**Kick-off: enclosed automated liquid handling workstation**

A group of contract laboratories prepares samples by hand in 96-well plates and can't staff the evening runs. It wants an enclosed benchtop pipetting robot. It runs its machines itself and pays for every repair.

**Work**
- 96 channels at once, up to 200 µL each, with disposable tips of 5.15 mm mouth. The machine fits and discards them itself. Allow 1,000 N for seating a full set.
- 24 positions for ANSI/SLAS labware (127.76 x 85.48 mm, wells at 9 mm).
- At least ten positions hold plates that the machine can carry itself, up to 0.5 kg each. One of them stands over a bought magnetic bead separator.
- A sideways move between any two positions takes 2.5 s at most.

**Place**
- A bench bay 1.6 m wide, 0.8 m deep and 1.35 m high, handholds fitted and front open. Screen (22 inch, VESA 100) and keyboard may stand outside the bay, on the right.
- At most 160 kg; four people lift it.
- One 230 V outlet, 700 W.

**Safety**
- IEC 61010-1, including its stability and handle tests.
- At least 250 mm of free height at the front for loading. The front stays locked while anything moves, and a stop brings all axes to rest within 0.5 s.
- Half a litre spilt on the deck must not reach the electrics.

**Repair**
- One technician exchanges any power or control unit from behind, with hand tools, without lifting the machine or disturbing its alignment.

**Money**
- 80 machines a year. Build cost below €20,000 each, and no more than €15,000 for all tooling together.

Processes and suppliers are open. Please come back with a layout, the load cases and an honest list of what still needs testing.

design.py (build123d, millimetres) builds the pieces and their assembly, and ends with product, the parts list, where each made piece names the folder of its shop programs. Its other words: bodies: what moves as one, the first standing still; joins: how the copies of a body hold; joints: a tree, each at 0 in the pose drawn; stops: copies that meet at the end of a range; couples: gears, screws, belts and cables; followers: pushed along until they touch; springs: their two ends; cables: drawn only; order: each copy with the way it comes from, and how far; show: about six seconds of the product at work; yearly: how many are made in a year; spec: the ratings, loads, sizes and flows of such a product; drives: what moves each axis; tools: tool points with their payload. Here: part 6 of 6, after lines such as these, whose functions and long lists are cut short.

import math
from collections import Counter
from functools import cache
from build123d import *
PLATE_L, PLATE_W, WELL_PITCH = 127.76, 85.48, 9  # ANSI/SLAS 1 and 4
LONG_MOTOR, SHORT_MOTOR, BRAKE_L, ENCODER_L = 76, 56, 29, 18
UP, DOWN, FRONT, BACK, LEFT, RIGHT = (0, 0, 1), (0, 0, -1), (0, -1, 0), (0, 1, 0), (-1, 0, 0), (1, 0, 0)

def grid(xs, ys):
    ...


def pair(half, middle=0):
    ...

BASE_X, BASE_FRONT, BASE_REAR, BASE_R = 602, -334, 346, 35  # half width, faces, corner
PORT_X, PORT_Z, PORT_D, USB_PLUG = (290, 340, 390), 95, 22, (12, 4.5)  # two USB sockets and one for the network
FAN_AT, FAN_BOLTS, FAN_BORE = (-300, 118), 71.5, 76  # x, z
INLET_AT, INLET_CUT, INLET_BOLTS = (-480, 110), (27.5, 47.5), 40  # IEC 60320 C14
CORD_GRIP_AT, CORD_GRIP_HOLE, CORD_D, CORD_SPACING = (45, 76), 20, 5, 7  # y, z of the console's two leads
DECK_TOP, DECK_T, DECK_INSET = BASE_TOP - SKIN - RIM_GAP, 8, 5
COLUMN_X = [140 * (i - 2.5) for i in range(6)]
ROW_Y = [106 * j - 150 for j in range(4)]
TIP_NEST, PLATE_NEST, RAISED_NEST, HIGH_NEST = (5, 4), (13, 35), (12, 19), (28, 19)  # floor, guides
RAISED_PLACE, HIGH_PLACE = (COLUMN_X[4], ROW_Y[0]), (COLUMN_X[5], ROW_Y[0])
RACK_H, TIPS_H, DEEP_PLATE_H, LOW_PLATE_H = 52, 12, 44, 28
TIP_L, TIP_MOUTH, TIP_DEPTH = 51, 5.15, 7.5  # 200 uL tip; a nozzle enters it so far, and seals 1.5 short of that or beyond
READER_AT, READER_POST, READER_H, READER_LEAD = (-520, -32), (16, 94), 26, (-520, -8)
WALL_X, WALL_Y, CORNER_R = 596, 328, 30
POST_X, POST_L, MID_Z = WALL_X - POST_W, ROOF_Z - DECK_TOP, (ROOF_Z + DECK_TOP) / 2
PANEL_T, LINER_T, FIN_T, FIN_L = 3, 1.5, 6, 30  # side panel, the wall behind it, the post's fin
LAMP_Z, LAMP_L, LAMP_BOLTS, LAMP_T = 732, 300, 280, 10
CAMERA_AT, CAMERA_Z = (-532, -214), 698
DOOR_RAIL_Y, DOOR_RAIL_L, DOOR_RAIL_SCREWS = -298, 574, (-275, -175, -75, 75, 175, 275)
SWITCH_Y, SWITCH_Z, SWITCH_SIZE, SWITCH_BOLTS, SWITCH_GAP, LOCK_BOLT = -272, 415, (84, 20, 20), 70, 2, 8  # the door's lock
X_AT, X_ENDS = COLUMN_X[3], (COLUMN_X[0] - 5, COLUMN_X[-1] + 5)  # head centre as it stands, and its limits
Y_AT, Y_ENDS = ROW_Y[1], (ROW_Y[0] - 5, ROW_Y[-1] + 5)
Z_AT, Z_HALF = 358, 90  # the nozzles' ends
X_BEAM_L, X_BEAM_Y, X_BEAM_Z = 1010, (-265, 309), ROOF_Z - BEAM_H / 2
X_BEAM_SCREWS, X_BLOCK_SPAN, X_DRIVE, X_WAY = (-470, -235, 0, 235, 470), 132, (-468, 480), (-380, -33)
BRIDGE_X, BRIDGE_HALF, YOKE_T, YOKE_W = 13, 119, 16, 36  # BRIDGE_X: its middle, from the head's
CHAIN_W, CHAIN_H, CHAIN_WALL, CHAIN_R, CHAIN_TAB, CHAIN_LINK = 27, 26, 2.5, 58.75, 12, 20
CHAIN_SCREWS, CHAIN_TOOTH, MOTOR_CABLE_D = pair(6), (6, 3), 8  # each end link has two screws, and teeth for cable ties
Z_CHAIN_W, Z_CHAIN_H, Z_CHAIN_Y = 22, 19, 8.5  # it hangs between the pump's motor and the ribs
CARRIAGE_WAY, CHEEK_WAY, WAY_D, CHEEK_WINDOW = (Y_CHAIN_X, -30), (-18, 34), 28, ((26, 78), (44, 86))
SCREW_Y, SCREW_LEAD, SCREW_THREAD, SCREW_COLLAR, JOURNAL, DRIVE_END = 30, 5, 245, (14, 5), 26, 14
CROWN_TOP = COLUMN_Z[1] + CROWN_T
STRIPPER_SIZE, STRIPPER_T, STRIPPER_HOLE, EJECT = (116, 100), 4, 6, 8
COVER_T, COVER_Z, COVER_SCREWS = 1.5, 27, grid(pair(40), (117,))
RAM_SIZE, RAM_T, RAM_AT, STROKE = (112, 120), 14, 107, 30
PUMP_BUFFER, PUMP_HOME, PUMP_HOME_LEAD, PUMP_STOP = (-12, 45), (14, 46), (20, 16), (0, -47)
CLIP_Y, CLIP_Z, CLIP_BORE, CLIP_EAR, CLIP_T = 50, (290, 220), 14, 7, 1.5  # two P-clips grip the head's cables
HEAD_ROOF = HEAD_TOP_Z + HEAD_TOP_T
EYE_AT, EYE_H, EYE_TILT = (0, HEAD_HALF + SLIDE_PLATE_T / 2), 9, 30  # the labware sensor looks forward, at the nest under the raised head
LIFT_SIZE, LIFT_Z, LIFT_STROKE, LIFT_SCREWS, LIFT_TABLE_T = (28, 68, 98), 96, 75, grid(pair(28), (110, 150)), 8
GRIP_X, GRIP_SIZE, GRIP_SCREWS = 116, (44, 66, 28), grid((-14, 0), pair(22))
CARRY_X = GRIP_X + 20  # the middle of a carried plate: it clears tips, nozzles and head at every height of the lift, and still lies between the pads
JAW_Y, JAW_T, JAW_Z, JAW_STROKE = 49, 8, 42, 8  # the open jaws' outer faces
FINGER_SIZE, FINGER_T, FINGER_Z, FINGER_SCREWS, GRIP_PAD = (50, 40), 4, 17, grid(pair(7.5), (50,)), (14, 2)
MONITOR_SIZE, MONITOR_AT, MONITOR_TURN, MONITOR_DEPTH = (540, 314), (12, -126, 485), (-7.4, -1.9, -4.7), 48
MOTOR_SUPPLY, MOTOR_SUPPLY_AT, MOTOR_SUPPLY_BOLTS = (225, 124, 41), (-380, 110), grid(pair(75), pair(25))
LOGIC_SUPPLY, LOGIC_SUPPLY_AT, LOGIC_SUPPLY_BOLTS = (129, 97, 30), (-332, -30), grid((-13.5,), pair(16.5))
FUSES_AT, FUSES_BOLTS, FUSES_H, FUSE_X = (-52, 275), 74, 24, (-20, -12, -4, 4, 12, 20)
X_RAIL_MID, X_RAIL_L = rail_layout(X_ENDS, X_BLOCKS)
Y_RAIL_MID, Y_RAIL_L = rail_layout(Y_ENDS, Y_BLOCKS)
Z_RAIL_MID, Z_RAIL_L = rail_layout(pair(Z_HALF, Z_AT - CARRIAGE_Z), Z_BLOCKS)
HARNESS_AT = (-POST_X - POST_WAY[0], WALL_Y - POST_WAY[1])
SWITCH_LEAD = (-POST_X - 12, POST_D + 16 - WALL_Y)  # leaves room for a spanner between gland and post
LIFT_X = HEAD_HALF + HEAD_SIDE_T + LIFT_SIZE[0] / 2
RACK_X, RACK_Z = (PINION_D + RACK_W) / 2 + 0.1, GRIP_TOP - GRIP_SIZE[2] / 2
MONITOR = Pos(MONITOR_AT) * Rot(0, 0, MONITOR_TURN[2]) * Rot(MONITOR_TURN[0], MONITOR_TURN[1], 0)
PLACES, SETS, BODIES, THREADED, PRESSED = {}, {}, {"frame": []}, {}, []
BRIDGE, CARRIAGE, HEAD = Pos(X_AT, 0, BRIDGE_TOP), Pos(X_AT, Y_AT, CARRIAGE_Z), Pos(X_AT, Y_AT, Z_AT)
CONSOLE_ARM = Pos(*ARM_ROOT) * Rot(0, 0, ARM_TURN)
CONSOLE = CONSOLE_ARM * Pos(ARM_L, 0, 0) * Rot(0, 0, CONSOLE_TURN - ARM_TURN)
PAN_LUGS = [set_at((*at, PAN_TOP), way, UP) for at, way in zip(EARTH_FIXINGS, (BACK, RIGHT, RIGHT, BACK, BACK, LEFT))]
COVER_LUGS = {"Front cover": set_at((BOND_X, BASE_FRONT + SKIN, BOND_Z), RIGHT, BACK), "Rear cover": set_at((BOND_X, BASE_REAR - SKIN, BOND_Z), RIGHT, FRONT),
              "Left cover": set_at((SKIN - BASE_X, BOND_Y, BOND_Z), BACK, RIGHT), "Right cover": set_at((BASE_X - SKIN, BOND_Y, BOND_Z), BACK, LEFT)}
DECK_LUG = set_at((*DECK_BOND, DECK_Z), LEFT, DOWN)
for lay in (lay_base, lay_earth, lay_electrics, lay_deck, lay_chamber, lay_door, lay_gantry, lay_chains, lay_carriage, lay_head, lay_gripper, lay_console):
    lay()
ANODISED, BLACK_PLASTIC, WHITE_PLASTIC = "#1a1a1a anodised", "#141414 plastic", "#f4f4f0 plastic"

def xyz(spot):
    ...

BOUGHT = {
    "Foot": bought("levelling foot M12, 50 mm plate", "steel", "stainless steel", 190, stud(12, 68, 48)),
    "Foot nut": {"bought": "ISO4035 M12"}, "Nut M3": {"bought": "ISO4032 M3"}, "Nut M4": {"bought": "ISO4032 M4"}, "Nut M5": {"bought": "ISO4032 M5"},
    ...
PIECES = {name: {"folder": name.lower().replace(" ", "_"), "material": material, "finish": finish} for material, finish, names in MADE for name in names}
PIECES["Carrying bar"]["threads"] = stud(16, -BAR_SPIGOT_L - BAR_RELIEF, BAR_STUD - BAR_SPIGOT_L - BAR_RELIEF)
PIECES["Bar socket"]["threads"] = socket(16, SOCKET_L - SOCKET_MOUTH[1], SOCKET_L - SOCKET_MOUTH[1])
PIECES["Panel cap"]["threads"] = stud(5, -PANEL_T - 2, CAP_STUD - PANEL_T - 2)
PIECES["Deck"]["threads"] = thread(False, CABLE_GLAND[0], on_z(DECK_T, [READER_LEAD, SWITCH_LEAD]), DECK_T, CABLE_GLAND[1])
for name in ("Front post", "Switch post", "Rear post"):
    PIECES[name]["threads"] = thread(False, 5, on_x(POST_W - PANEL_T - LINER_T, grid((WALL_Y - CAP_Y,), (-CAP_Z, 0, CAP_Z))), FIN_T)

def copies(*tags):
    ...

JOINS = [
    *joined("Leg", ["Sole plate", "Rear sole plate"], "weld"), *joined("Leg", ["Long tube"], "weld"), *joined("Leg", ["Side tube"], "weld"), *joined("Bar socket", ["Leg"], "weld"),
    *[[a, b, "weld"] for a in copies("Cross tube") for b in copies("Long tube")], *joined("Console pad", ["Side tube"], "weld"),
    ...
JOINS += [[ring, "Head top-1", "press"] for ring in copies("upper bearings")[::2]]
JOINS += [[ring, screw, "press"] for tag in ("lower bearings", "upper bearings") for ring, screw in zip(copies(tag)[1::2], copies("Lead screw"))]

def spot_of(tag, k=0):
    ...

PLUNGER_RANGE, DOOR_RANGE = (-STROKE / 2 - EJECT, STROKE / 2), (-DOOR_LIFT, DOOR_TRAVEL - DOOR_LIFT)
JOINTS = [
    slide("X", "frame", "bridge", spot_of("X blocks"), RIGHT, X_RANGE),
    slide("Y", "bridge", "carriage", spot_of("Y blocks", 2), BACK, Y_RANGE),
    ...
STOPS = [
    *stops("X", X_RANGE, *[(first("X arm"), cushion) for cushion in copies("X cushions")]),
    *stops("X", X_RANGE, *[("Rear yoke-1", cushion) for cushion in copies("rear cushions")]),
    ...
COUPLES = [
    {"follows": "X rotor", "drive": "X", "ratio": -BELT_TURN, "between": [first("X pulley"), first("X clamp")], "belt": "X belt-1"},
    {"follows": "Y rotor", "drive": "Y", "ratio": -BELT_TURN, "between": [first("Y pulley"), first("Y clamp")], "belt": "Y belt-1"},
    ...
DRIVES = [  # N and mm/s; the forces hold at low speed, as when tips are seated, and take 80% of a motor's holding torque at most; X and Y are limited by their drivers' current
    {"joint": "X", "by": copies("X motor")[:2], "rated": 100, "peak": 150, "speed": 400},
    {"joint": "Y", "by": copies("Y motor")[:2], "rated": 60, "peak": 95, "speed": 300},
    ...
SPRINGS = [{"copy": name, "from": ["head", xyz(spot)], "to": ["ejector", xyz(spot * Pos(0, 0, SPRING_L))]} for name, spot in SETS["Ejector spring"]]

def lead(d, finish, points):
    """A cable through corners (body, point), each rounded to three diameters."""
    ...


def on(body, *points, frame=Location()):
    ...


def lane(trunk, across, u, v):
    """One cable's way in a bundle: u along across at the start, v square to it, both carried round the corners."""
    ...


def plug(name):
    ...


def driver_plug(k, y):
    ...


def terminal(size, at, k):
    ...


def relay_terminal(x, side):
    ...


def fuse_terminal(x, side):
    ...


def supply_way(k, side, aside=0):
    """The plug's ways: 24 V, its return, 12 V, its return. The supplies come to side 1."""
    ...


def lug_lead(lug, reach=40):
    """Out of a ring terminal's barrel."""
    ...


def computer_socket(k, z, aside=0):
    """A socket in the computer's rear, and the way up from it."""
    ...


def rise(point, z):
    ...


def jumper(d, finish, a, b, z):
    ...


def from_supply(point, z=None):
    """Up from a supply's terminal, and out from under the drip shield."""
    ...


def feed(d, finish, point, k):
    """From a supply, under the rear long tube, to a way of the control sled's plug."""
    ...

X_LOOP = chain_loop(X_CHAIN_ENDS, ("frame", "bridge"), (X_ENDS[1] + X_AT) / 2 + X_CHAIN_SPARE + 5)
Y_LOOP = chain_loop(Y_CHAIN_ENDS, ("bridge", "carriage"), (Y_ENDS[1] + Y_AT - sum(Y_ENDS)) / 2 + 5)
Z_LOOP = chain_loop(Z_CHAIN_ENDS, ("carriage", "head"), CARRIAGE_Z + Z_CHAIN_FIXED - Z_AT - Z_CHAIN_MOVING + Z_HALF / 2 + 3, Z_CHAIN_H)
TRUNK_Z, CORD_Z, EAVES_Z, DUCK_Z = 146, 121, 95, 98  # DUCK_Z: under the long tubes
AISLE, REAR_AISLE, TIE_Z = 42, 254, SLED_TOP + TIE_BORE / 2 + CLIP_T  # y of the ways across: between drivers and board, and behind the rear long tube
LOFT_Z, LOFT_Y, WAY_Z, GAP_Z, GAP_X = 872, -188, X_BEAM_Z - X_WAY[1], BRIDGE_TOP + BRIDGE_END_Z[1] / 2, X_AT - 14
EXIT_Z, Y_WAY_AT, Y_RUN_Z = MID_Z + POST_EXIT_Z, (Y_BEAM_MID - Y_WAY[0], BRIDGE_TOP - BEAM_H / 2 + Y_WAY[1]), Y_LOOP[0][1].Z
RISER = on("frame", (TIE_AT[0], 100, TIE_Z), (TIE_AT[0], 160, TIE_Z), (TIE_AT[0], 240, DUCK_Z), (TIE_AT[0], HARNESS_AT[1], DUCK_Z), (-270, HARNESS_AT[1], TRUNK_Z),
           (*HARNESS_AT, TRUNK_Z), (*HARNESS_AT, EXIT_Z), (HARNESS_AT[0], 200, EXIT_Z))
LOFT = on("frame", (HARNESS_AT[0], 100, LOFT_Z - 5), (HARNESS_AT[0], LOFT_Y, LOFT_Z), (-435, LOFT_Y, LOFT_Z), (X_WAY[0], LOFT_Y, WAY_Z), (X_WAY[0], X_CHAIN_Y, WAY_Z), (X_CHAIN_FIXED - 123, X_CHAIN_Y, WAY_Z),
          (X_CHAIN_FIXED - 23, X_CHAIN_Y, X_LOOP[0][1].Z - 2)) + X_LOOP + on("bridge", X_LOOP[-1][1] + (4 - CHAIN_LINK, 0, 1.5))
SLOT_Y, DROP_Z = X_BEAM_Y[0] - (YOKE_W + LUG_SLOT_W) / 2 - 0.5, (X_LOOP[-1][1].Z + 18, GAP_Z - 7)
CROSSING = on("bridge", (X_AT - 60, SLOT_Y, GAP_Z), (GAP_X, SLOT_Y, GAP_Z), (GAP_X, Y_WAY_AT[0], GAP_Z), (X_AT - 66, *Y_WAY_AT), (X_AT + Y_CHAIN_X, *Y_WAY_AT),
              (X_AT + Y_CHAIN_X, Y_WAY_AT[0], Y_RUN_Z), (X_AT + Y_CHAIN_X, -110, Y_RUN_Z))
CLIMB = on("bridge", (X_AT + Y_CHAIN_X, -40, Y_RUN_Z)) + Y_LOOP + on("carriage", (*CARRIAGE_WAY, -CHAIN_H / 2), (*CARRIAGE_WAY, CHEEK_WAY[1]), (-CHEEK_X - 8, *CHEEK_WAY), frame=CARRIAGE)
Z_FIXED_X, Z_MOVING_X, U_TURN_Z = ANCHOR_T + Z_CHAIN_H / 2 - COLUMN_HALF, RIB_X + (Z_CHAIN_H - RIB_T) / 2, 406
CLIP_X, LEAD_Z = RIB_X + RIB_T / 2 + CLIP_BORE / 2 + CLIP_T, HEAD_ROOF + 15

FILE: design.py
HEAD_WAY = on("carriage", (Z_FIXED_X, Z_CHAIN_Y, CHEEK_WAY[1] + 2), frame=CARRIAGE) + Z_LOOP
HEAD_WAY += on("head", (Z_MOVING_X, Z_CHAIN_Y, U_TURN_Z), (CLIP_X - 2, CLIP_Y, U_TURN_Z), (CLIP_X - 2, CLIP_Y, 320), frame=HEAD)
CLIP_WAY = on("head", (CLIP_X, CLIP_Y, CLIP_Z[0] + 8), (CLIP_X, CLIP_Y, LEAD_Z), frame=HEAD)
LANES = {"Y motor": (6.6, -4.6), "Z motor": (-1.6, -4.2), "Y home": (-7.6, -6.5), "brake": (-7.6, -3.3), "Z home": (-7.4, -0.1),
         "pump motor": (4.6, 3.6), "gripper supply": (-2, 2.2), "gripper bus": (-0.9, 6), "pump home": (-5, 4.2), "labware sensor": (-4, 7.4),
         "X motor": (1.5, 11.3), "X home": (-9.2, 2.8), "camera": (-8, 6.4), "left lamp -1": (-5, 11), "left lamp 1": (-6.8, 10),
         "right lamp -1": (7.4, 9.6), "right lamp 1": (8.8, 8.4), "fan -1": (10.4, 2), "fan 1": (10.4, 0.3)}
RIBBON = {"Y motor": (-103, 0), "Z motor": (-95, 0), "pump motor": (-87, 0), "gripper supply": (-81, -2), "gripper bus": (-81, 2), "Y home": (-77, -2), "brake": (-77, 2),
          "Z home": (-73, -2), "pump home": (-73, 2), "labware sensor": (-69, 0)}  # side by side in the lug's slot
HEAD_LANE = (1.3, 4.2)  # the middle of those that go on to the head
CLIP_LANES = {"pump motor": (2.8, 0), "gripper supply": (-3.9, 2), "gripper bus": (-3.9, -2), "pump home": (-1.3, 5.1), "labware sensor": (-1.3, -4.9)}


def off_sled(name, source):
    """From a plug on the control sled along the aisle, and with the harness through its clip."""
    way = lane(RISER, RIGHT, *LANES[name])
    start = way[0][1]
    source = source if isinstance(source, list) else rise(source, DUCK_Z) + on("frame", (source.X, AISLE, DUCK_Z))
    last = source[-1][1]
    return source + on("frame", (start.X, last.Y if last.X > start.X + 40 else start.Y - 15, start.Z)) + way


def from_driver(k):
    """A motor's cable leaves its plug level, toward the aisle."""
    at = driver_plug(k, 44) - (0, 0, 5)
    return on("frame", at, (at.X, AISLE + 6 * (k - 2), at.Z))


def harness(name, source, legs, rest, points=None, wire=None):
    """From its plug in the base up the rear left post, along so many legs of the trunk (so many points of the last), and on by the rest."""
    u, v = LANES[name]
    trunk = [source + lane(RISER, RIGHT, u, v)[4:] if name in ("camera", "gripper bus") else off_sled(name, source), lane(LOFT, LEFT, u, v)]
    if name in RIBBON:
        (x, y), under = RIBBON[name], lane(CROSSING, FRONT, u, v)[1:]
        drop = on("bridge", *[(X_AT + BRIDGE_X + x, SLOT_Y + y, z) for z in DROP_Z])
        trunk += [drop + under, lane(CLIMB, LEFT, u, v)]
    if name in CLIP_LANES:
        trunk[-1].pop()
        trunk += [lane(HEAD_WAY, FRONT, u - HEAD_LANE[0], v - HEAD_LANE[1]) + lane(CLIP_WAY, BACK, *CLIP_LANES[name])]
    way = [p for leg in trunk[:legs - 1] for p in leg] + trunk[legs - 1][:points]
    return lead(*wire or ((MOTOR_CABLE_D, "black rubber") if "motor" in name else (3, "grey rubber")), way + rest)


def motor_plug(axis, body, *before):
    """The last corners of a motor's cable, in its encoder's coordinates."""
    return on(body, *before, (-31, 0, -8.5), frame=spot_of(f"{axis} motor", 2))


def switch_plug(axis, body, *before):
    return on(body, *before, frame=spot_of(f"{axis} home"))


def console_lead(source, side, end):
    """Through the cord grip, along the arm and up the column to the monitor."""
    y, z = CORD_GRIP_AT[0] + side * CORD_SPACING / 2, CORD_GRIP_AT[1]
    way = source + on("frame", (440, y, CORD_Z), (490, y, CORD_Z), (490, y, z), (640, y, z))
    way += on("console arm", (110, -45, 118 + 3 * side), (150, 32, 140 + 3 * side), (190, 32, 230 + 4 * side), (350, 36, 320 + 4 * side), frame=CONSOLE_ARM)
    return lead(CORD_D, "black rubber", way + on("console", (-25 + 3 * side, 48, 400), (-25 + 3 * side, 30, 530), (-95, 5 + 3 * side, 535), *end, frame=CONSOLE))


def monitor_socket(x):
    return [xyz(MONITOR * Pos(x, MONITOR_DEPTH - 12, z)) for z in (20, 50)]


EARTH, PAIR = "#7ab51d rubber", [("red rubber", -1), ("black rubber", 1)]
RIGHT_RISER = [(-170, HARNESS_AT[1], TRUNK_Z), (-HARNESS_AT[0], HARNESS_AT[1], TRUNK_Z), (-HARNESS_AT[0], HARNESS_AT[1], EXIT_Z), (-HARNESS_AT[0], 215, EXIT_Z)]
MAINS = [("brown rubber", -3, -8), ("blue rubber", -2, 0), (EARTH, -1, 8)]  # live, neutral, earth: terminal, tag on the inlet
INLET_BACK = Vector(INLET_AT[0], BASE_REAR - 34, INLET_AT[1])
STOP_TAGS = [(spot_of("Stop button") * Pos(x, y, -35)).position for x, y in grid(pair(4), pair(3))]
POWER_TAGS = [(spot_of("Power button") * Pos(x, 0, -35)).position for x in pair(4)]
LAMP_X = WALL_X - PANEL_T - LINER_T - LAMP_T / 2
MOTOR_RAIL, LOGIC_RAIL = (MOTOR_SUPPLY, MOTOR_SUPPLY_AT), (LOGIC_SUPPLY, LOGIC_SUPPLY_AT)
LOCK_X = SWITCH_SIZE[2] / 2 - POST_X
LOCK_WAY = [(LOCK_X, SWITCH_Y, SWITCH_Z - SWITCH_SIZE[0] / 2), (LOCK_X, SWITCH_Y, 340), (LOCK_X, SWITCH_LEAD[1], 300), (*SWITCH_LEAD, 260), (*SWITCH_LEAD, DUCK_Z), (SWITCH_LEAD[0], REAR_AISLE, DUCK_Z), (-450, REAR_AISLE, 136)]
LIFT_SOCKET = Vector(LIFT_X, LIFT_SIZE[1] / 2 + 5, LIFT_Z + 70)


def to_lift(x):
    return on("head", (LIFT_X + x, 68, LEAD_Z + 4), LIFT_SOCKET + (x, 29, 0), LIFT_SOCKET + (x, 0, 0), frame=HEAD)


# Supply rails
#   230 V, 6.3 A: inlet with switch, fuse and filter -> motor supply and logic supply; earth to both, and to the floor pan,
#     which has a strap to each base cover and to the deck; the chassis is screwed to the bare pan. A link joins the two supplies' returns.
#   24 V, 25 A: motor supply -> supply plug -> safety relay's contactor -> four fuses of 7.5 A -> four closed-loop drivers of 6 A, and a fuse of 3 A -> lift and gripper (1 A each).
#     Ahead of the contactor, by a fuse of 3 A: the drivers' logic and encoders, so that no axis loses its place in a stop.
#   12 V, 8.5 A: logic supply -> monitor (2.1 A), and by the supply plug computer (3.3 A) and control board (2.3 A); from the board the fan, both lamps, the five sensors,
#     the door's lock and, through the relay's delayed contact, the brake.
# Stop (category 1): the stop button and the door switch, with two contacts each, open the safety relay. Its instant contact interrupts the controller, which ramps all
#   axes to rest in 0.12 s and then drops the brake. After 0.3 s the contactor cuts the drives and the delayed contact the brake, whatever the controller does.
# Start: at the operator's start or resume the board locks the door, then pulses the relay's start loop with a potential-free contact; freeing the stop button starts nothing.
# Motors and their encoders: X (4 A), Y (3 A), Z (4 A) and pump (3 A), each by one screened hybrid cable for drag chains from its driver.
# Control board: step, direction, enable and alarm of each driver; inputs for four home switches, the labware sensor and both relay contacts; serial line to the computer.
# Computer: camera and barcode reader by USB, the monitor by HDMI, lift and gripper by RS-485, the power button, and two USB sockets and the network's at the rear.
# The board's headers are coded by series and pin count: brake, brake feed, stop signal, start, door lock, computer and supply each have one that no other lead fits.
# Service: the supplies, the stop circuit and the computer are unplugged at the control sled's rear edge. The harness is clipped to the sled beside the control board,
#   so that it stays plugged in while the sled is drawn right out.
# A sheathed cable has all the cores that its unit needs, and is drawn to one of their terminals
# The door lock's has six: four end in the relay, and two go on with the harness to the control board
# The cables are tied to both end links of each drag chain. Outside the chains the harness runs in a braided sleeve, which is left off with its ties
CABLES = [
    *[lead(2.5, finish, on("frame", INLET_BACK + (x, 0, z), INLET_BACK + (x, -25, z), (INLET_AT[0] + x, 240 - x, EAVES_Z + z)) + rise(terminal(*supply, k), EAVES_Z + z)[::-1])
      for finish, k, x in MAINS for supply, z in ((MOTOR_RAIL, -3), (LOGIC_RAIL, 3))],
    lead(2.5, EARTH, on("frame", INLET_BACK + (8, 0, -12), INLET_BACK + (8, -18, -12)) + lug_lead(PAN_LUGS[0], 34)[::-1]),
    *[lead(2.5, EARTH, lug_lead(far) + lug_lead(near)[::-1]) for far, near in zip([*COVER_LUGS.values(), DECK_LUG], PAN_LUGS[1:])],
    feed(3.5, "red rubber", terminal(*MOTOR_RAIL, 3), 0), feed(3.5, "black rubber", terminal(*MOTOR_RAIL, 1), 1),
    feed(2.5, "red rubber", terminal(*LOGIC_RAIL, 3), 2), feed(2.5, "black rubber", terminal(*LOGIC_RAIL, 0), 3),
    jumper(2.5, "black rubber", terminal(*MOTOR_RAIL, 0), terminal(*LOGIC_RAIL, 0) - (5, 0, 0), 88),
    jumper(3.5, "red rubber", supply_way(0, -1), relay_terminal(-30, -1), 104), jumper(2.5, "black rubber", supply_way(1, -1), relay_terminal(-24, -1), 100),
    *[jumper(2.5, "red rubber", relay_terminal(4 * k - 18, -1), fuse_terminal(x, 1), 97) for k, x in enumerate(FUSE_X[:5])],
    jumper(2, "red rubber", supply_way(0, -1, 3), fuse_terminal(FUSE_X[5], 1), 84),
    *[jumper(2.5, "red rubber", fuse_terminal(x, -1), driver_plug(k, 40), 100 + 3 * k) for k, x in enumerate(FUSE_X[:4])],
    *[jumper(2, "red rubber", source, driver_plug(k, -30), 96) for k, source in enumerate([fuse_terminal(FUSE_X[5], -1)] + [driver_plug(k, -36) for k in range(3)])],
    *[jumper(2.5, "black rubber", supply_way(1, -1, 2 * k - 3), driver_plug(k, 35), 100 + 3 * k) for k in range(4)],
    *[jumper(2.5, finish, supply_way(k, -1), plug("supply") + (0, y, 0), 101 + k) for finish, k, y in (("red rubber", 2, -2), ("black rubber", 3, 2))],
    lead(4, "black rubber", rise(supply_way(2, -1, 3), 104) + computer_socket(2, 104)[::-1]),
    *[jumper(3, "grey rubber", plug(f"{axis} driver"), driver_plug(k, -12), 108) for k, axis in enumerate(("X", "Y", "Z", "pump"))],
    *[jumper(3, "grey rubber", plug(name), relay_terminal(x, -1), 102) for name, x in (("stop signal", 12), ("start", 20), ("brake feed", 28))],
    lead(3, "grey rubber", rise(plug("computer"), 104) + computer_socket(3, 104)[::-1]),
    *[lead(4.5, "grey rubber", computer_socket(7 + k, 104) + on("frame", (x, 270 - 6 * k, PORT_Z), (x, BASE_REAR - 30, PORT_Z))) for k, x in enumerate(PORT_X)],
    *[lead(1.5, finish, off_sled(f"fan {k}", plug("fan") + (k, 0, 0))[:-4] + on("frame", (90, k - 13, 0), (40, k - 13, 0), frame=Pos(FAN_AT[0], BASE_REAR, FAN_AT[1]))) for finish, k in PAIR],
    *[lead(2, "yellow rubber", on("frame", tag, tag + (0, 25, 0), (tag.X, -240, DUCK_Z + 3 * k), (tag.X, REAR_AISLE - 6, DUCK_Z + 3 * k), (330, REAR_AISLE - 6, 140 + 3 * k))
           + rise(relay_terminal(4 * k + 18, 1), 140 + 3 * k)[::-1]) for k, tag in enumerate(STOP_TAGS)],
    *[lead(2, "yellow rubber", on("frame", tag, tag - (50, 0, 0), (460, 170, DUCK_Z + 3 * k), (460, REAR_AISLE, DUCK_Z + 3 * k), (400, REAR_AISLE, 128 + 3 * k)) + computer_socket(5, 128 + 3 * k, 3 * k)[::-1])
      for k, tag in enumerate(POWER_TAGS)],
    lead(5.5, "yellow rubber", on("frame", *LOCK_WAY) + rise(relay_terminal(-30, 1), 136)[::-1]),
    lead(3, "grey rubber", on("frame", (READER_AT[0], READER_AT[1] + 16, DECK_TOP + 107), (*READER_LEAD, DECK_TOP + 107), (*READER_LEAD, 110), (READER_LEAD[0], REAR_AISLE + 6, 110),
                              (-450, REAR_AISLE + 6, 142), (-100, REAR_AISLE + 6, 142)) + computer_socket(4, 136)[::-1]),
    *[lead(1.5, finish, off_sled(f"right lamp {k}", plug("right lamp") + (k, 0, 0))[:-4] + on("frame", *RIGHT_RISER, (LAMP_X, 200, LAMP_Z), (LAMP_X, LAMP_L / 2, LAMP_Z), frame=Pos(k, 0, k))) for finish, k in PAIR],
    *[harness(f"left lamp {k}", plug("left lamp") + (k, 0, 0), 1, on("frame", (k - LAMP_X, 185, LAMP_Z), (k - LAMP_X, LAMP_L / 2, LAMP_Z)), wire=(1.5, finish)) for finish, k in PAIR],
    harness("camera", computer_socket(1, TRUNK_Z + 8), 2, on("frame", (HARNESS_AT[0] - 8, -120, WAY_Z), (CAMERA_AT[0], CAMERA_AT[1] + 50, 830), (CAMERA_AT[0], CAMERA_AT[1] + 11, 830)), 1),
    harness("X motor", from_driver(0), 2, motor_plug("X", "frame", (-80, 0, -80), (-80, 0, -8.5)), 1),
    harness("X home", plug("X home"), 2, on("frame", (X_WAY[0] + 9, X_BEAM_Y[0], WAY_Z), (X_BEAM_L / 2 + 7, X_BEAM_Y[0], WAY_Z)) + switch_plug("X", "frame", (29, 0, 12), (4, 0, 12)), 4),
    harness("Y motor", from_driver(1), 3, motor_plug("Y", "bridge", (-68, -52, 2), (-68, 0, -8.5)), 3),
    harness("Y home", plug("Y home"), 3, on("bridge", (GAP_X, -205, GAP_Z), (X_AT + 100, -205, GAP_Z - 8)) + switch_plug("Y", "bridge", (0, -17, -20), (0, -17, 12), (0, -4.5, 12)), 3),
    harness("Z motor", from_driver(2), 4, on("carriage", (-24, *CHEEK_WAY), (-30, -10, 105), (-46, -10, 165), frame=CARRIAGE) + motor_plug("Z", "carriage", (-60, 0, 60), (-60, 0, -8.5))),
    harness("brake", plug("brake"), 4, on("carriage", (-46, CHEEK_WAY[0], CHEEK_WAY[1] + 4), (-54, -10, 100), (-54, -10, 160), (-44, SCREW_Y - 6, CROWN_TOP + 70), (-44, SCREW_Y - 6, CROWN_TOP + 143), (-26, SCREW_Y - 6, CROWN_TOP + 143), frame=CARRIAGE)),
    harness("Z home", plug("Z home"), 4, on("carriage", (-40, -14, 46), (24, -14, 54), (24, -14, 112), (24, 88, 112), frame=CARRIAGE) + switch_plug("Z", "carriage", (26, 0, 12), (4, 0, 12))),
    harness("pump motor", from_driver(3), 5, motor_plug("pump", "head", (-60, 0, HEAD_ROOF + SHORT_MOTOR - LEAD_Z), (-60, 0, -8.5))),
    harness("pump home", plug("pump home"), 5, on("head", (52, 14, LEAD_Z - 4), (*PUMP_HOME_LEAD, LEAD_Z - 4), (*PUMP_HOME_LEAD, 142), (PUMP_HOME[0], 30, 142), (PUMP_HOME[0], PUMP_HOME[1] - 4.5, 142), frame=HEAD)),

    harness("labware sensor", plug("labware sensor"), 5, on("head", (72, 64, LEAD_Z), (70, 80, 170), (63, 80, 140), (63, 80, COVER_Z - EYE_H / 2), (7, 80, COVER_Z - EYE_H / 2), frame=HEAD)),
    harness("gripper supply", fuse_terminal(FUSE_X[4], -1), 5, to_lift(-3), wire=(4, "black rubber")),
    harness("gripper bus", computer_socket(0, TRUNK_Z + 8), 5, to_lift(3)),
    lead(4, "black rubber", on("head", LIFT_SOCKET - (0, 0, 10), LIFT_SOCKET + (0, 32, -10), LIFT_SOCKET + (0, 32, -45), (GRIP_X + 48, 70, 140), frame=HEAD)
         + on("gripper", (GRIP_X + 48, 0, 140), (GRIP_X + 48, 0, RACK_Z), (GRIP_X + GRIP_SIZE[0] / 2 + 4, 0, RACK_Z), frame=HEAD)),
    console_lead(computer_socket(6, 112) + on("frame", (260, REAR_AISLE - 4, 108), (430, REAR_AISLE - 4, 108), (430, 150, 108)), 1, [(-113, -100, 490), (-108, -100, 440), (-82, -100, 446), *monitor_socket(-85)]),
    console_lead(from_supply(terminal(*LOGIC_RAIL, 1)) + on("frame", (-180, -20, CORD_Z)), -1,
                 [(-84, -92, 490), (-86, -106, 448), (-62, -106, 432), (-48, -106, 476), (-70, -96, 478), (-84, -96, 450), (58, -96, 392), (110, -96, 440), *monitor_socket(122)]),
    *[lead(h, BLACK_PLASTIC, loop) for h, loop in ((CHAIN_H, X_LOOP), (CHAIN_H, Y_LOOP), (Z_CHAIN_H, Z_LOOP))],  # the drag chains, drawn without their links
]


# ================================================================ order of assembly
def put(what, way=UP, travel=60):
    """what: the tag of a set, or the names of copies."""
    return [{"put": copies(what) if isinstance(what, str) else list(what), "from": list(way), "travel": travel}]


def by_way_of(what, *moves):
    """moves: from its place outward."""
    return [{"put": copies(what) if isinstance(what, str) else list(what), "path": [list(move) for move in moves]}]


def along_own_axis(*tags, sense=1, travel=70):
    """Screws, nuts and pins: one step for each way that they point."""
    steps = []
    for tag in tags:
        ways = {}
        for name, spot in SETS[tag]:
            ways.setdefault(tuple(round(sense * v, 4) + 0.0 for v in Plane(spot).z_dir), []).append(name)
        for way, names in ways.items():
            steps += put(names, way, travel)
    return steps


def group(name, steps, way=UP, travel=100):
    return [{"group": name, "steps": steps}, *put([f"@{name}"], way, travel)]


def laid(tag, how):
    return [{"put": copies(tag), "in_place": how}]


def earthed(cover):
    """A cover with its earth stud, pressed in from outside, and the lug on it."""
    return put(cover) + along_own_axis(f"{cover} stud", sense=-1) + along_own_axis(f"{cover} lug", f"{cover} lock washer", f"{cover} nut")


def share(tag, k, count=2):
    """The k-th of count equal shares of a set, as a set of its own."""
    size = len(SETS[tag]) // count
    SETS[f"{tag} {k}"] = SETS[tag][k * size:(k + 1) * size]
    return f"{tag} {k}"


def rail_steps(axis, k, face, along, length):
    rail, screws, blocks = [share(f"{axis} {what}", k) for what in ("rail", "rail screws", "blocks")]
    steps = put(rail, face) + along_own_axis(screws)
    for block in sorted(SETS[blocks], key=lambda entry: entry[1].position.dot(Vector(along))):
        steps += put(block[:1], along, length)
    return steps


def home_steps(axis):
    return along_own_axis(f"{axis} home", f"{axis} home screw")


def stop_steps(axis):
    return along_own_axis(f"{axis} stops", f"{axis} stop screws", f"{axis} cushions", travel=30)


def belt_drive_steps(axis, face):
    back = [-v for v in face]
    station = put(f"{axis} bracket") + put(f"{axis} motor", face) + along_own_axis(f"{axis} motor screws") + put(f"{axis} pulley", back) + along_own_axis(f"{axis} pulley screw")
    tensioner = put(f"{axis} slide", face) + along_own_axis(f"{axis} slide washers", f"{axis} slide screws") + put(f"{axis} idler", face)
    return [{"group": f"{axis} motor station", "steps": station}], along_own_axis(f"{axis} bracket screws"), tensioner


def belt_steps(axis, aside, *moves):
    """The clamp slides into the belt's loop from aside; its screws come by the same moves."""
    return laid(f"{axis} belt", "threaded") + by_way_of(f"{axis} clamp", *aside, *moves) + by_way_of(f"{axis} clamp screws", *moves)


def chain_steps(tag):
    return along_own_axis(f"{tag} chain end", f"{tag} chain screws", travel=40)


def head_steps():
    base = put("Head base") + put("Stop pin") + put("cylinder pins", DOWN) + put("Lead shim")
    for k in range(4):
        base += put(share("lower bearings", k, 4))
    ejector = put("Stripper plate") + put("Ejector rod") + along_own_axis("stripper screws")
    ram = put("Ram plate")
    top = put("Head top") + put("head grommet") + put("Rib") + along_own_axis("rib foot screws", "Cable clip", "clip screws")
    for k in range(4):
        ram += put([f"Lead screw-{k + 1}", f"Lead nut-{k + 1}"], UP, 80)
        top += put(share("upper bearings", k, 4), DOWN)
    top += group("pump drive", put("pump motor") + put("pump pulley", DOWN) + along_own_axis("pump pulley screw")) + along_own_axis("pump motor screws")
    for k in range(3):
        top += put(share("rollers", k, 3), DOWN)
    top += along_own_axis("tension washer", "tension nut", "pump buffer") + home_steps("pump")
    return [
        *put("Cylinder block"), *put("Insert"), *put("Nozzle", DOWN), *put("Tip ring", DOWN), *put("Piston seal"), *group("head base", base), *along_own_axis("cylinder screws"),
        *group("ejector", ejector, DOWN), *put("Ejector spring"), *put("Ejector cap"), *along_own_axis("ejector cap screws"),
        *group("ram", ram + along_own_axis("lead nut screws") + put("lower rings", DOWN)), *put("Piston", UP, 90), *put("Keeper spacer"),
        *group("keeper", put("Keeper plate") + put("Keeper pad", DOWN)), *along_own_axis("keeper screws"),
        *put("screw pulleys"), *along_own_axis("screw pulleys screw"), *put("upper rings"),
        *group("head top", top),
        *laid("Pump belt", "wound"),  # endless: it hangs slack round the screws before the top goes on, and is then worked onto its wheels
        *along_own_axis("Head side", "head side screws"),
        *group("Z slide", put("Z slide") + put("Nut bracket", FRONT) + along_own_axis("nut bracket screws", "slide pins", "Striker", "striker screws") + put("Labware sensor", DOWN) + along_own_axis("sensor screw"), BACK),
        *along_own_axis("head screws", "rib screws", "Cover stay"), *put("Head cover", FRONT, 140), *along_own_axis("head cover screws"),
    ]


def gripper_steps():
    """Once the head hangs under the bridge."""
    fingers = [step for k, out, inward in ((1, BACK, FRONT), (2, FRONT, BACK)) for step in group(f"finger {k}", put([f"Finger-{k}"]) + put([f"Grip pad-{k}"], inward), out)]
    return [*put("lift", RIGHT, 100), *along_own_axis("lift screws"), *group("gripper", put("gripper") + fingers + along_own_axis("finger screws"), DOWN), *along_own_axis("gripper screws", travel=25)]


def carriage_steps():
    """The cheeks go on the column first, each from its side; the plate slides in under them and rises onto the right one's dowel holes."""
    plate = put("Carriage plate") + along_own_axis("carriage datum", "cheek pins") + put("Y arm", DOWN) + along_own_axis("Y arm screws") + chain_steps("carriage")
    return [
        *put("Z column"), *rail_steps("Z", 0, FRONT, DOWN, Z_RAIL_L), *rail_steps("Z", 1, FRONT, DOWN, Z_RAIL_L), *home_steps("Z"), *stop_steps("Z"),
        *group("head", head_steps(), FRONT), *along_own_axis("Z block screws"), *group("chain anchor", put("Chain anchor") + chain_steps("anchor"), FRONT), *along_own_axis("anchor screws"),
        *group("left cheek", put(["Cheek-1"]) + along_own_axis("Chain hanger", "chain hanger screws") + chain_steps("hanger"), LEFT), *put(["Cheek-2"], RIGHT), *along_own_axis("column pins", "column screws"),
        {"group": "carriage plate", "steps": plate}, *by_way_of(["@carriage plate"], (0, 0, -8), (0, -200, 0)),
        *by_way_of(share("cheek screws", 0, 3), (0, 0, -40), (0, -200, 0)), *along_own_axis(share("cheek screws", 1, 3), share("cheek screws", 2, 3)),
        *put(copies("Ball screw", "Ball nut"), UP, 260), *along_own_axis("ball nut screws"), *group("bearing plate", put("Bearing plate") + along_own_axis("bearing plate pins")), *along_own_axis("bearing plate screws"), *put("Shim"),
        *[step for k in (1, 2) for step in put([f"Thrust bearing outer ring-{k}", f"Thrust bearing inner ring-{k}"])],
        *put("Lock nut"), *put("Coupling"), *put("Motor stool"), *put("Z motor"), *along_own_axis("Z motor screws"), *along_own_axis("coupling screws"),
    ]


def gantry_steps():
    left = put("Y beam") + along_own_axis("Y bushes", "Y beam pins") + rail_steps("Y", 0, UP, BACK, Y_RAIL_L) + put("Chain tray", LEFT) + along_own_axis("tray screws")
    left += chain_steps("tray") + along_own_axis("tray nuts")
    (x_station, x_screws, x_idler), (y_station, y_screws, y_idler) = belt_drive_steps("X", BACK), belt_drive_steps("Y", LEFT)
    right = put("Y drive beam") + put("Y drive beam pins") + rail_steps("Y", 1, UP, BACK, Y_RAIL_L) + home_steps("Y") + stop_steps("Y")
    front = put("X drive beam") + along_own_axis("X bushes", "front beam pins") + rail_steps("X", 0, DOWN, RIGHT, X_RAIL_L) + home_steps("X") + stop_steps("X") + x_station + put(["@X motor station"], BACK) + x_screws + x_idler
    rear = put("X beam") + put("rear beam pins") + rail_steps("X", 1, DOWN, RIGHT, X_RAIL_L) + along_own_axis("Rear stop", "rear stop screws", "rear cushions")
    lug = put("Chain lug") + put("Gliding chain end", DOWN) + along_own_axis("gliding end screws")
    return [
        *put("Front yoke"), *put("yoke datum"), *put("X arm"), *along_own_axis("X arm screws"), *group("left Y beam", left, DOWN), *group("right Y beam", right, DOWN), *put("Rear yoke"),
        *along_own_axis("yoke screws"), *group("chain lug", lug), *along_own_axis("lug screws"),
        *group("carriage", carriage_steps(), UP, 560), *along_own_axis("Y block screws"), *gripper_steps(),
        *group("front X beam", front), *group("rear X beam", rear), *along_own_axis("X block screws"), *belt_steps("X", [(0, 30, 0)], (0, 0, 45), (0, 0, 100)),
        *y_station, *by_way_of(["@Y motor station"], (-5, 0, 0), (0, 0, -200)), *y_screws, *y_idler, *belt_steps("Y", [(-22.5, 0, 0), (0, -15, 0)], (0, 0, -45), (0, -130, 0), (0, 0, -350)),
        *along_own_axis("Bridge end", "bridge end screws"), *group("roof", put("Roof") + put("Camera", DOWN) + along_own_axis("camera screw"), UP, 200),
        *along_own_axis("X beam screws"), *put("Header", FRONT), *along_own_axis("header screws", travel=200),
        *by_way_of("roof chain end", (0, 0, -40), (600, 0, 0)), *along_own_axis("roof chain screws", travel=200), *put("Glide strip", RIGHT, 900),
    ]


def base_steps():
    """On trestles, until the feet go in."""
    front = earthed("Front cover") + along_own_axis("Stop button", "Stop button nut")
    rear = earthed("Rear cover") + along_own_axis("Fan", "fan screws", "fan nuts", "Mains inlet", "inlet screws", "inlet nuts", "ports", "port nuts")
    right = earthed("Right cover") + along_own_axis("Power button", "Power button nut", "Cord grip")
    pan = put("Floor pan") + along_own_axis("pan nuts", "Runner", "runner nuts", "runner screws") + along_own_axis("Hold-down stud", sense=-1, travel=12)
    sled = put("Supply sled") + put(copies("Motor supply", "Logic supply", "Shield standoff")) + along_own_axis("supply screws") + put("Drip shield") + along_own_axis("shield screws")
    pan += group("supply sled", sled) + along_own_axis("sled screws", "pan lug", "pan lock washer", "pan earth screw")
    control = put("Control sled") + put(copies("Case stud", "Standoff"), DOWN)
    control += put(copies("Stepper driver", "Safety relay", "Fuse block", "Supply plug", "Computer", "Harness clip", "Control board")) + along_own_axis("case nuts", "board screws")
    deck = put("Deck") + put("Apron") + put(copies("nest pins", "Deck grommet", "Cable gland", "Deck seal", "Rim strip")) + along_own_axis("deck lug", "deck lock washer", "deck earth screw")
    deck += put(copies("Front post", "Switch post", "Rear post", "Reader post")) + along_own_axis("post foot screws", "reader post screw", "post bushes", "Blanking plug")
    deck += along_own_axis("Door rail", "door rail screws") + put(copies("Door block")[::2], UP, DOOR_RAIL_L) + put(copies("Door block")[1::2], UP, DOOR_RAIL_L)
    deck += along_own_axis("door buffers", "Door carrier", "carrier screws", "Door switch", "switch screws", "post plugs", "Barcode reader", "reader screw")
    return [
        *put("Long tube"), *put("Cross tube"), *put("Leg", DOWN), *put("Side tube", DOWN, 90), *put(copies("Sole plate", "Rear sole plate"), DOWN),
        *put("Pan hanger", DOWN), *along_own_axis("Bar socket", "Console pad", "long tube seats", "cross tube seats"),
        *group("floor pan", pan, DOWN), *along_own_axis("pan screws"), *group("control sled", control, BACK, 460), *along_own_axis("control sled screws"),
        *group("deck", deck), *along_own_axis("deck screws"), *put(copies("Tip nest", "Plate nest", "High nest", "Nest leg")),
        *group("magnet nest", put("Raised nest") + put("Magnet block", DOWN)), *along_own_axis("nest screws"),
        *group("left cover", earthed("Left cover"), LEFT), *group("right cover", right, RIGHT), *group("front cover", front, FRONT, 130), *along_own_axis("cover screws"),
        *group("feet", put("Foot") + put("Foot nut"), DOWN), *group("rear cover", rear, BACK), *along_own_axis("rear cover screws", "Receiver"),
    ]


def enclosure_steps():
    door = put("Door frame") + put("Magnet stud", FRONT) + put("Door pane", FRONT) + along_own_axis("Door magnet", "magnet nuts")
    steps = [
        *put(["Balancer tube-1", "Left balancer rod-1"], FRONT), *put(["Balancer tube-2", "Right balancer rod-1"], FRONT), *along_own_axis("balancer screws", "balancer foot screws"),
        *group("hood", put("Hood shell") + put("hood nuts") + put(["Hood end-1"], FRONT) + put(["Hood end-2"], BACK), UP, 200),
        *by_way_of(copies("hood screws")[::2], (0, 0, -30), (-100, 0, 0)), *by_way_of(copies("hood screws")[1::2], (0, 0, -30), (100, 0, 0)),
        *group("door", door, FRONT), *along_own_axis("door screws"), *put("Handle spacer", FRONT), *put("Handle", FRONT, 100),
        *[step for tag in ("handle washers", "handle screws") for step in by_way_of(tag, (0, 50, 0), (0, 0, -120), (0, -150, 0))],
    ]
    for k, way in enumerate((LEFT, RIGHT)):
        wall = put(share("Side wall", k)) + put(share("Lamp stud", k), way) + along_own_axis(*[share(tag, k) for tag in ("Lamp", "lamp nuts", "Side panel", "middle caps", "Nut M5")])
        steps += group(f"side wall {k + 1}", wall, way)
    return steps + [
        *along_own_axis("post caps", "Panel standoff"), *put("Rear panel", BACK), *along_own_axis("rear panel screws", "Bar collar", "Carrying bar"),
        *put("console arm", RIGHT), *along_own_axis("mount screws", travel=25), *put("Keyboard tray", DOWN), *along_own_axis("keyboard tray screws"),
        *put(["Holder-1"], RIGHT), *put(["Holder-2"], LEFT), *put("monitor", xyz(-Plane(CONSOLE * MONITOR).y_dir)), *along_own_axis("monitor screws"),
        *put(copies("Keyboard", "Mouse"), UP, 70), *put(copies("Tip rack", "Deep-well plate", "Low plate"), UP, 45), *put("Tips", UP, 45),
    ]


# Welds are made and clinch parts pressed in before the coat; the order shows them with their groups
ORDER = base_steps() + group("gantry", gantry_steps(), UP, 560) + along_own_axis("post top screws") + enclosure_steps()


# ================================================================ the product
def over(column, row):
    return {"X": COLUMN_X[column] - X_AT, "Y": ROW_Y[row] - Y_AT}


ON_TIPS = DECK_TOP + TIP_NEST[0] + RACK_H + TIPS_H - TIP_DEPTH - Z_AT
IN_WELLS = DECK_TOP + PLATE_NEST[0] + 5 + TIP_L - TIP_DEPTH - Z_AT  # the tips' points 2.5 above the wells' floor
ON_PLATE = DECK_TOP + HIGH_NEST[0] + 8 + LIFT_STROKE - FINGER_Z - Z_AT  # the pads 8 above the foot of the plate on the magnet
GRIPPED = JAW_Y - GRIP_PAD[1] - (PLATE_W - 2) / 2
SHOW = [
    {"move": {"door": DOOR_RANGE[0], "Z": 40}, "seconds": 0.8},
    {"move": over(0, 0), "seconds": 1.1}, {"move": {"Z": ON_TIPS}, "seconds": 0.8}, {"move": {"Z": 20, "plunger": -STROKE / 2}, "seconds": 0.7},
    {"move": over(5, 3), "seconds": 1.6}, {"move": {"Z": IN_WELLS}, "seconds": 0.7}, {"move": {"plunger": STROKE / 2}, "seconds": 0.6}, {"move": {"Z": 0}, "seconds": 0.6},
    {"move": over(3, 1), "seconds": 0.9}, {"move": {"Z": IN_WELLS}, "seconds": 0.6}, {"move": {"plunger": -STROKE / 2}, "seconds": 0.6},
    {"move": {"Z": 0}, "seconds": 0.5}, {"move": over(0, 0), "seconds": 0.9}, {"move": {"Z": ON_TIPS + EJECT}, "seconds": 0.5},
    {"move": {"plunger": PLUNGER_RANGE[0]}, "seconds": 0.4}, {"move": {"Z": 20, "plunger": 0}, "seconds": 0.5},
    {"move": {"X": RAISED_PLACE[0] - CARRY_X - X_AT, "gripper lift": -LIFT_STROKE}, "seconds": 0.9}, {"move": {"Z": ON_PLATE}, "seconds": 0.5},
    {"move": {"grip": GRIPPED}, "seconds": 0.4}, {"move": {"grip": 0}, "seconds": 0.3}, {"move": {"Z": 0, "gripper lift": 0}, "seconds": 0.5}, {"move": {"door": 0}, "seconds": 0.6},
]

product = {
    "name": "96-channel liquid handling workstation",
    "yearly": 80,
    "pieces": {**PIECES, **BOUGHT},
    "bodies": BODIES,
    "joins": JOINS,
    "joints": JOINTS,
    "stops": STOPS,
    "couples": COUPLES,
    "followers": [{"joint": "ejector", "between": ["Ejector cap-1", "Ram plate-1"], "toward": 1}],
    "springs": SPRINGS,
    "drives": DRIVES,
    "tools": [{"on": "Cylinder block-1", "at": xyz(HEAD), "payload_kg": 0.5}, {"on": "Gripper body-1", "at": xyz(HEAD * Pos(CARRY_X, 0, FINGER_Z)), "payload_kg": 0.5}],
    "cables": CABLES,
    "order": ORDER,
    "show": SHOW,
    "spec": {
        "grams": 120000,
        "volts": 230, "watts": 700,
        "mates": [["Console column-1", "VESA 100"], ["Motor bracket-1", "NEMA 23"]],
        "work": [{"drive": "plunger", "by": "motor", "out": "ejector", "travel": EJECT, "newtons": 550, "rated": 600}],  # stripping: 96 tips 395 N, the seals 96, the springs 56
        "loads": [
            {"on": "Cylinder block-1", "newtons": 1000, "way": list(UP)}, {"on": "Tip nest-10", "newtons": 1000, "way": list(DOWN)},  # seating 96 tips
            {"on": "Keyboard tray-1", "newtons": 50, "way": list(DOWN)},  # hands on the keyboard
        ],
    },
}
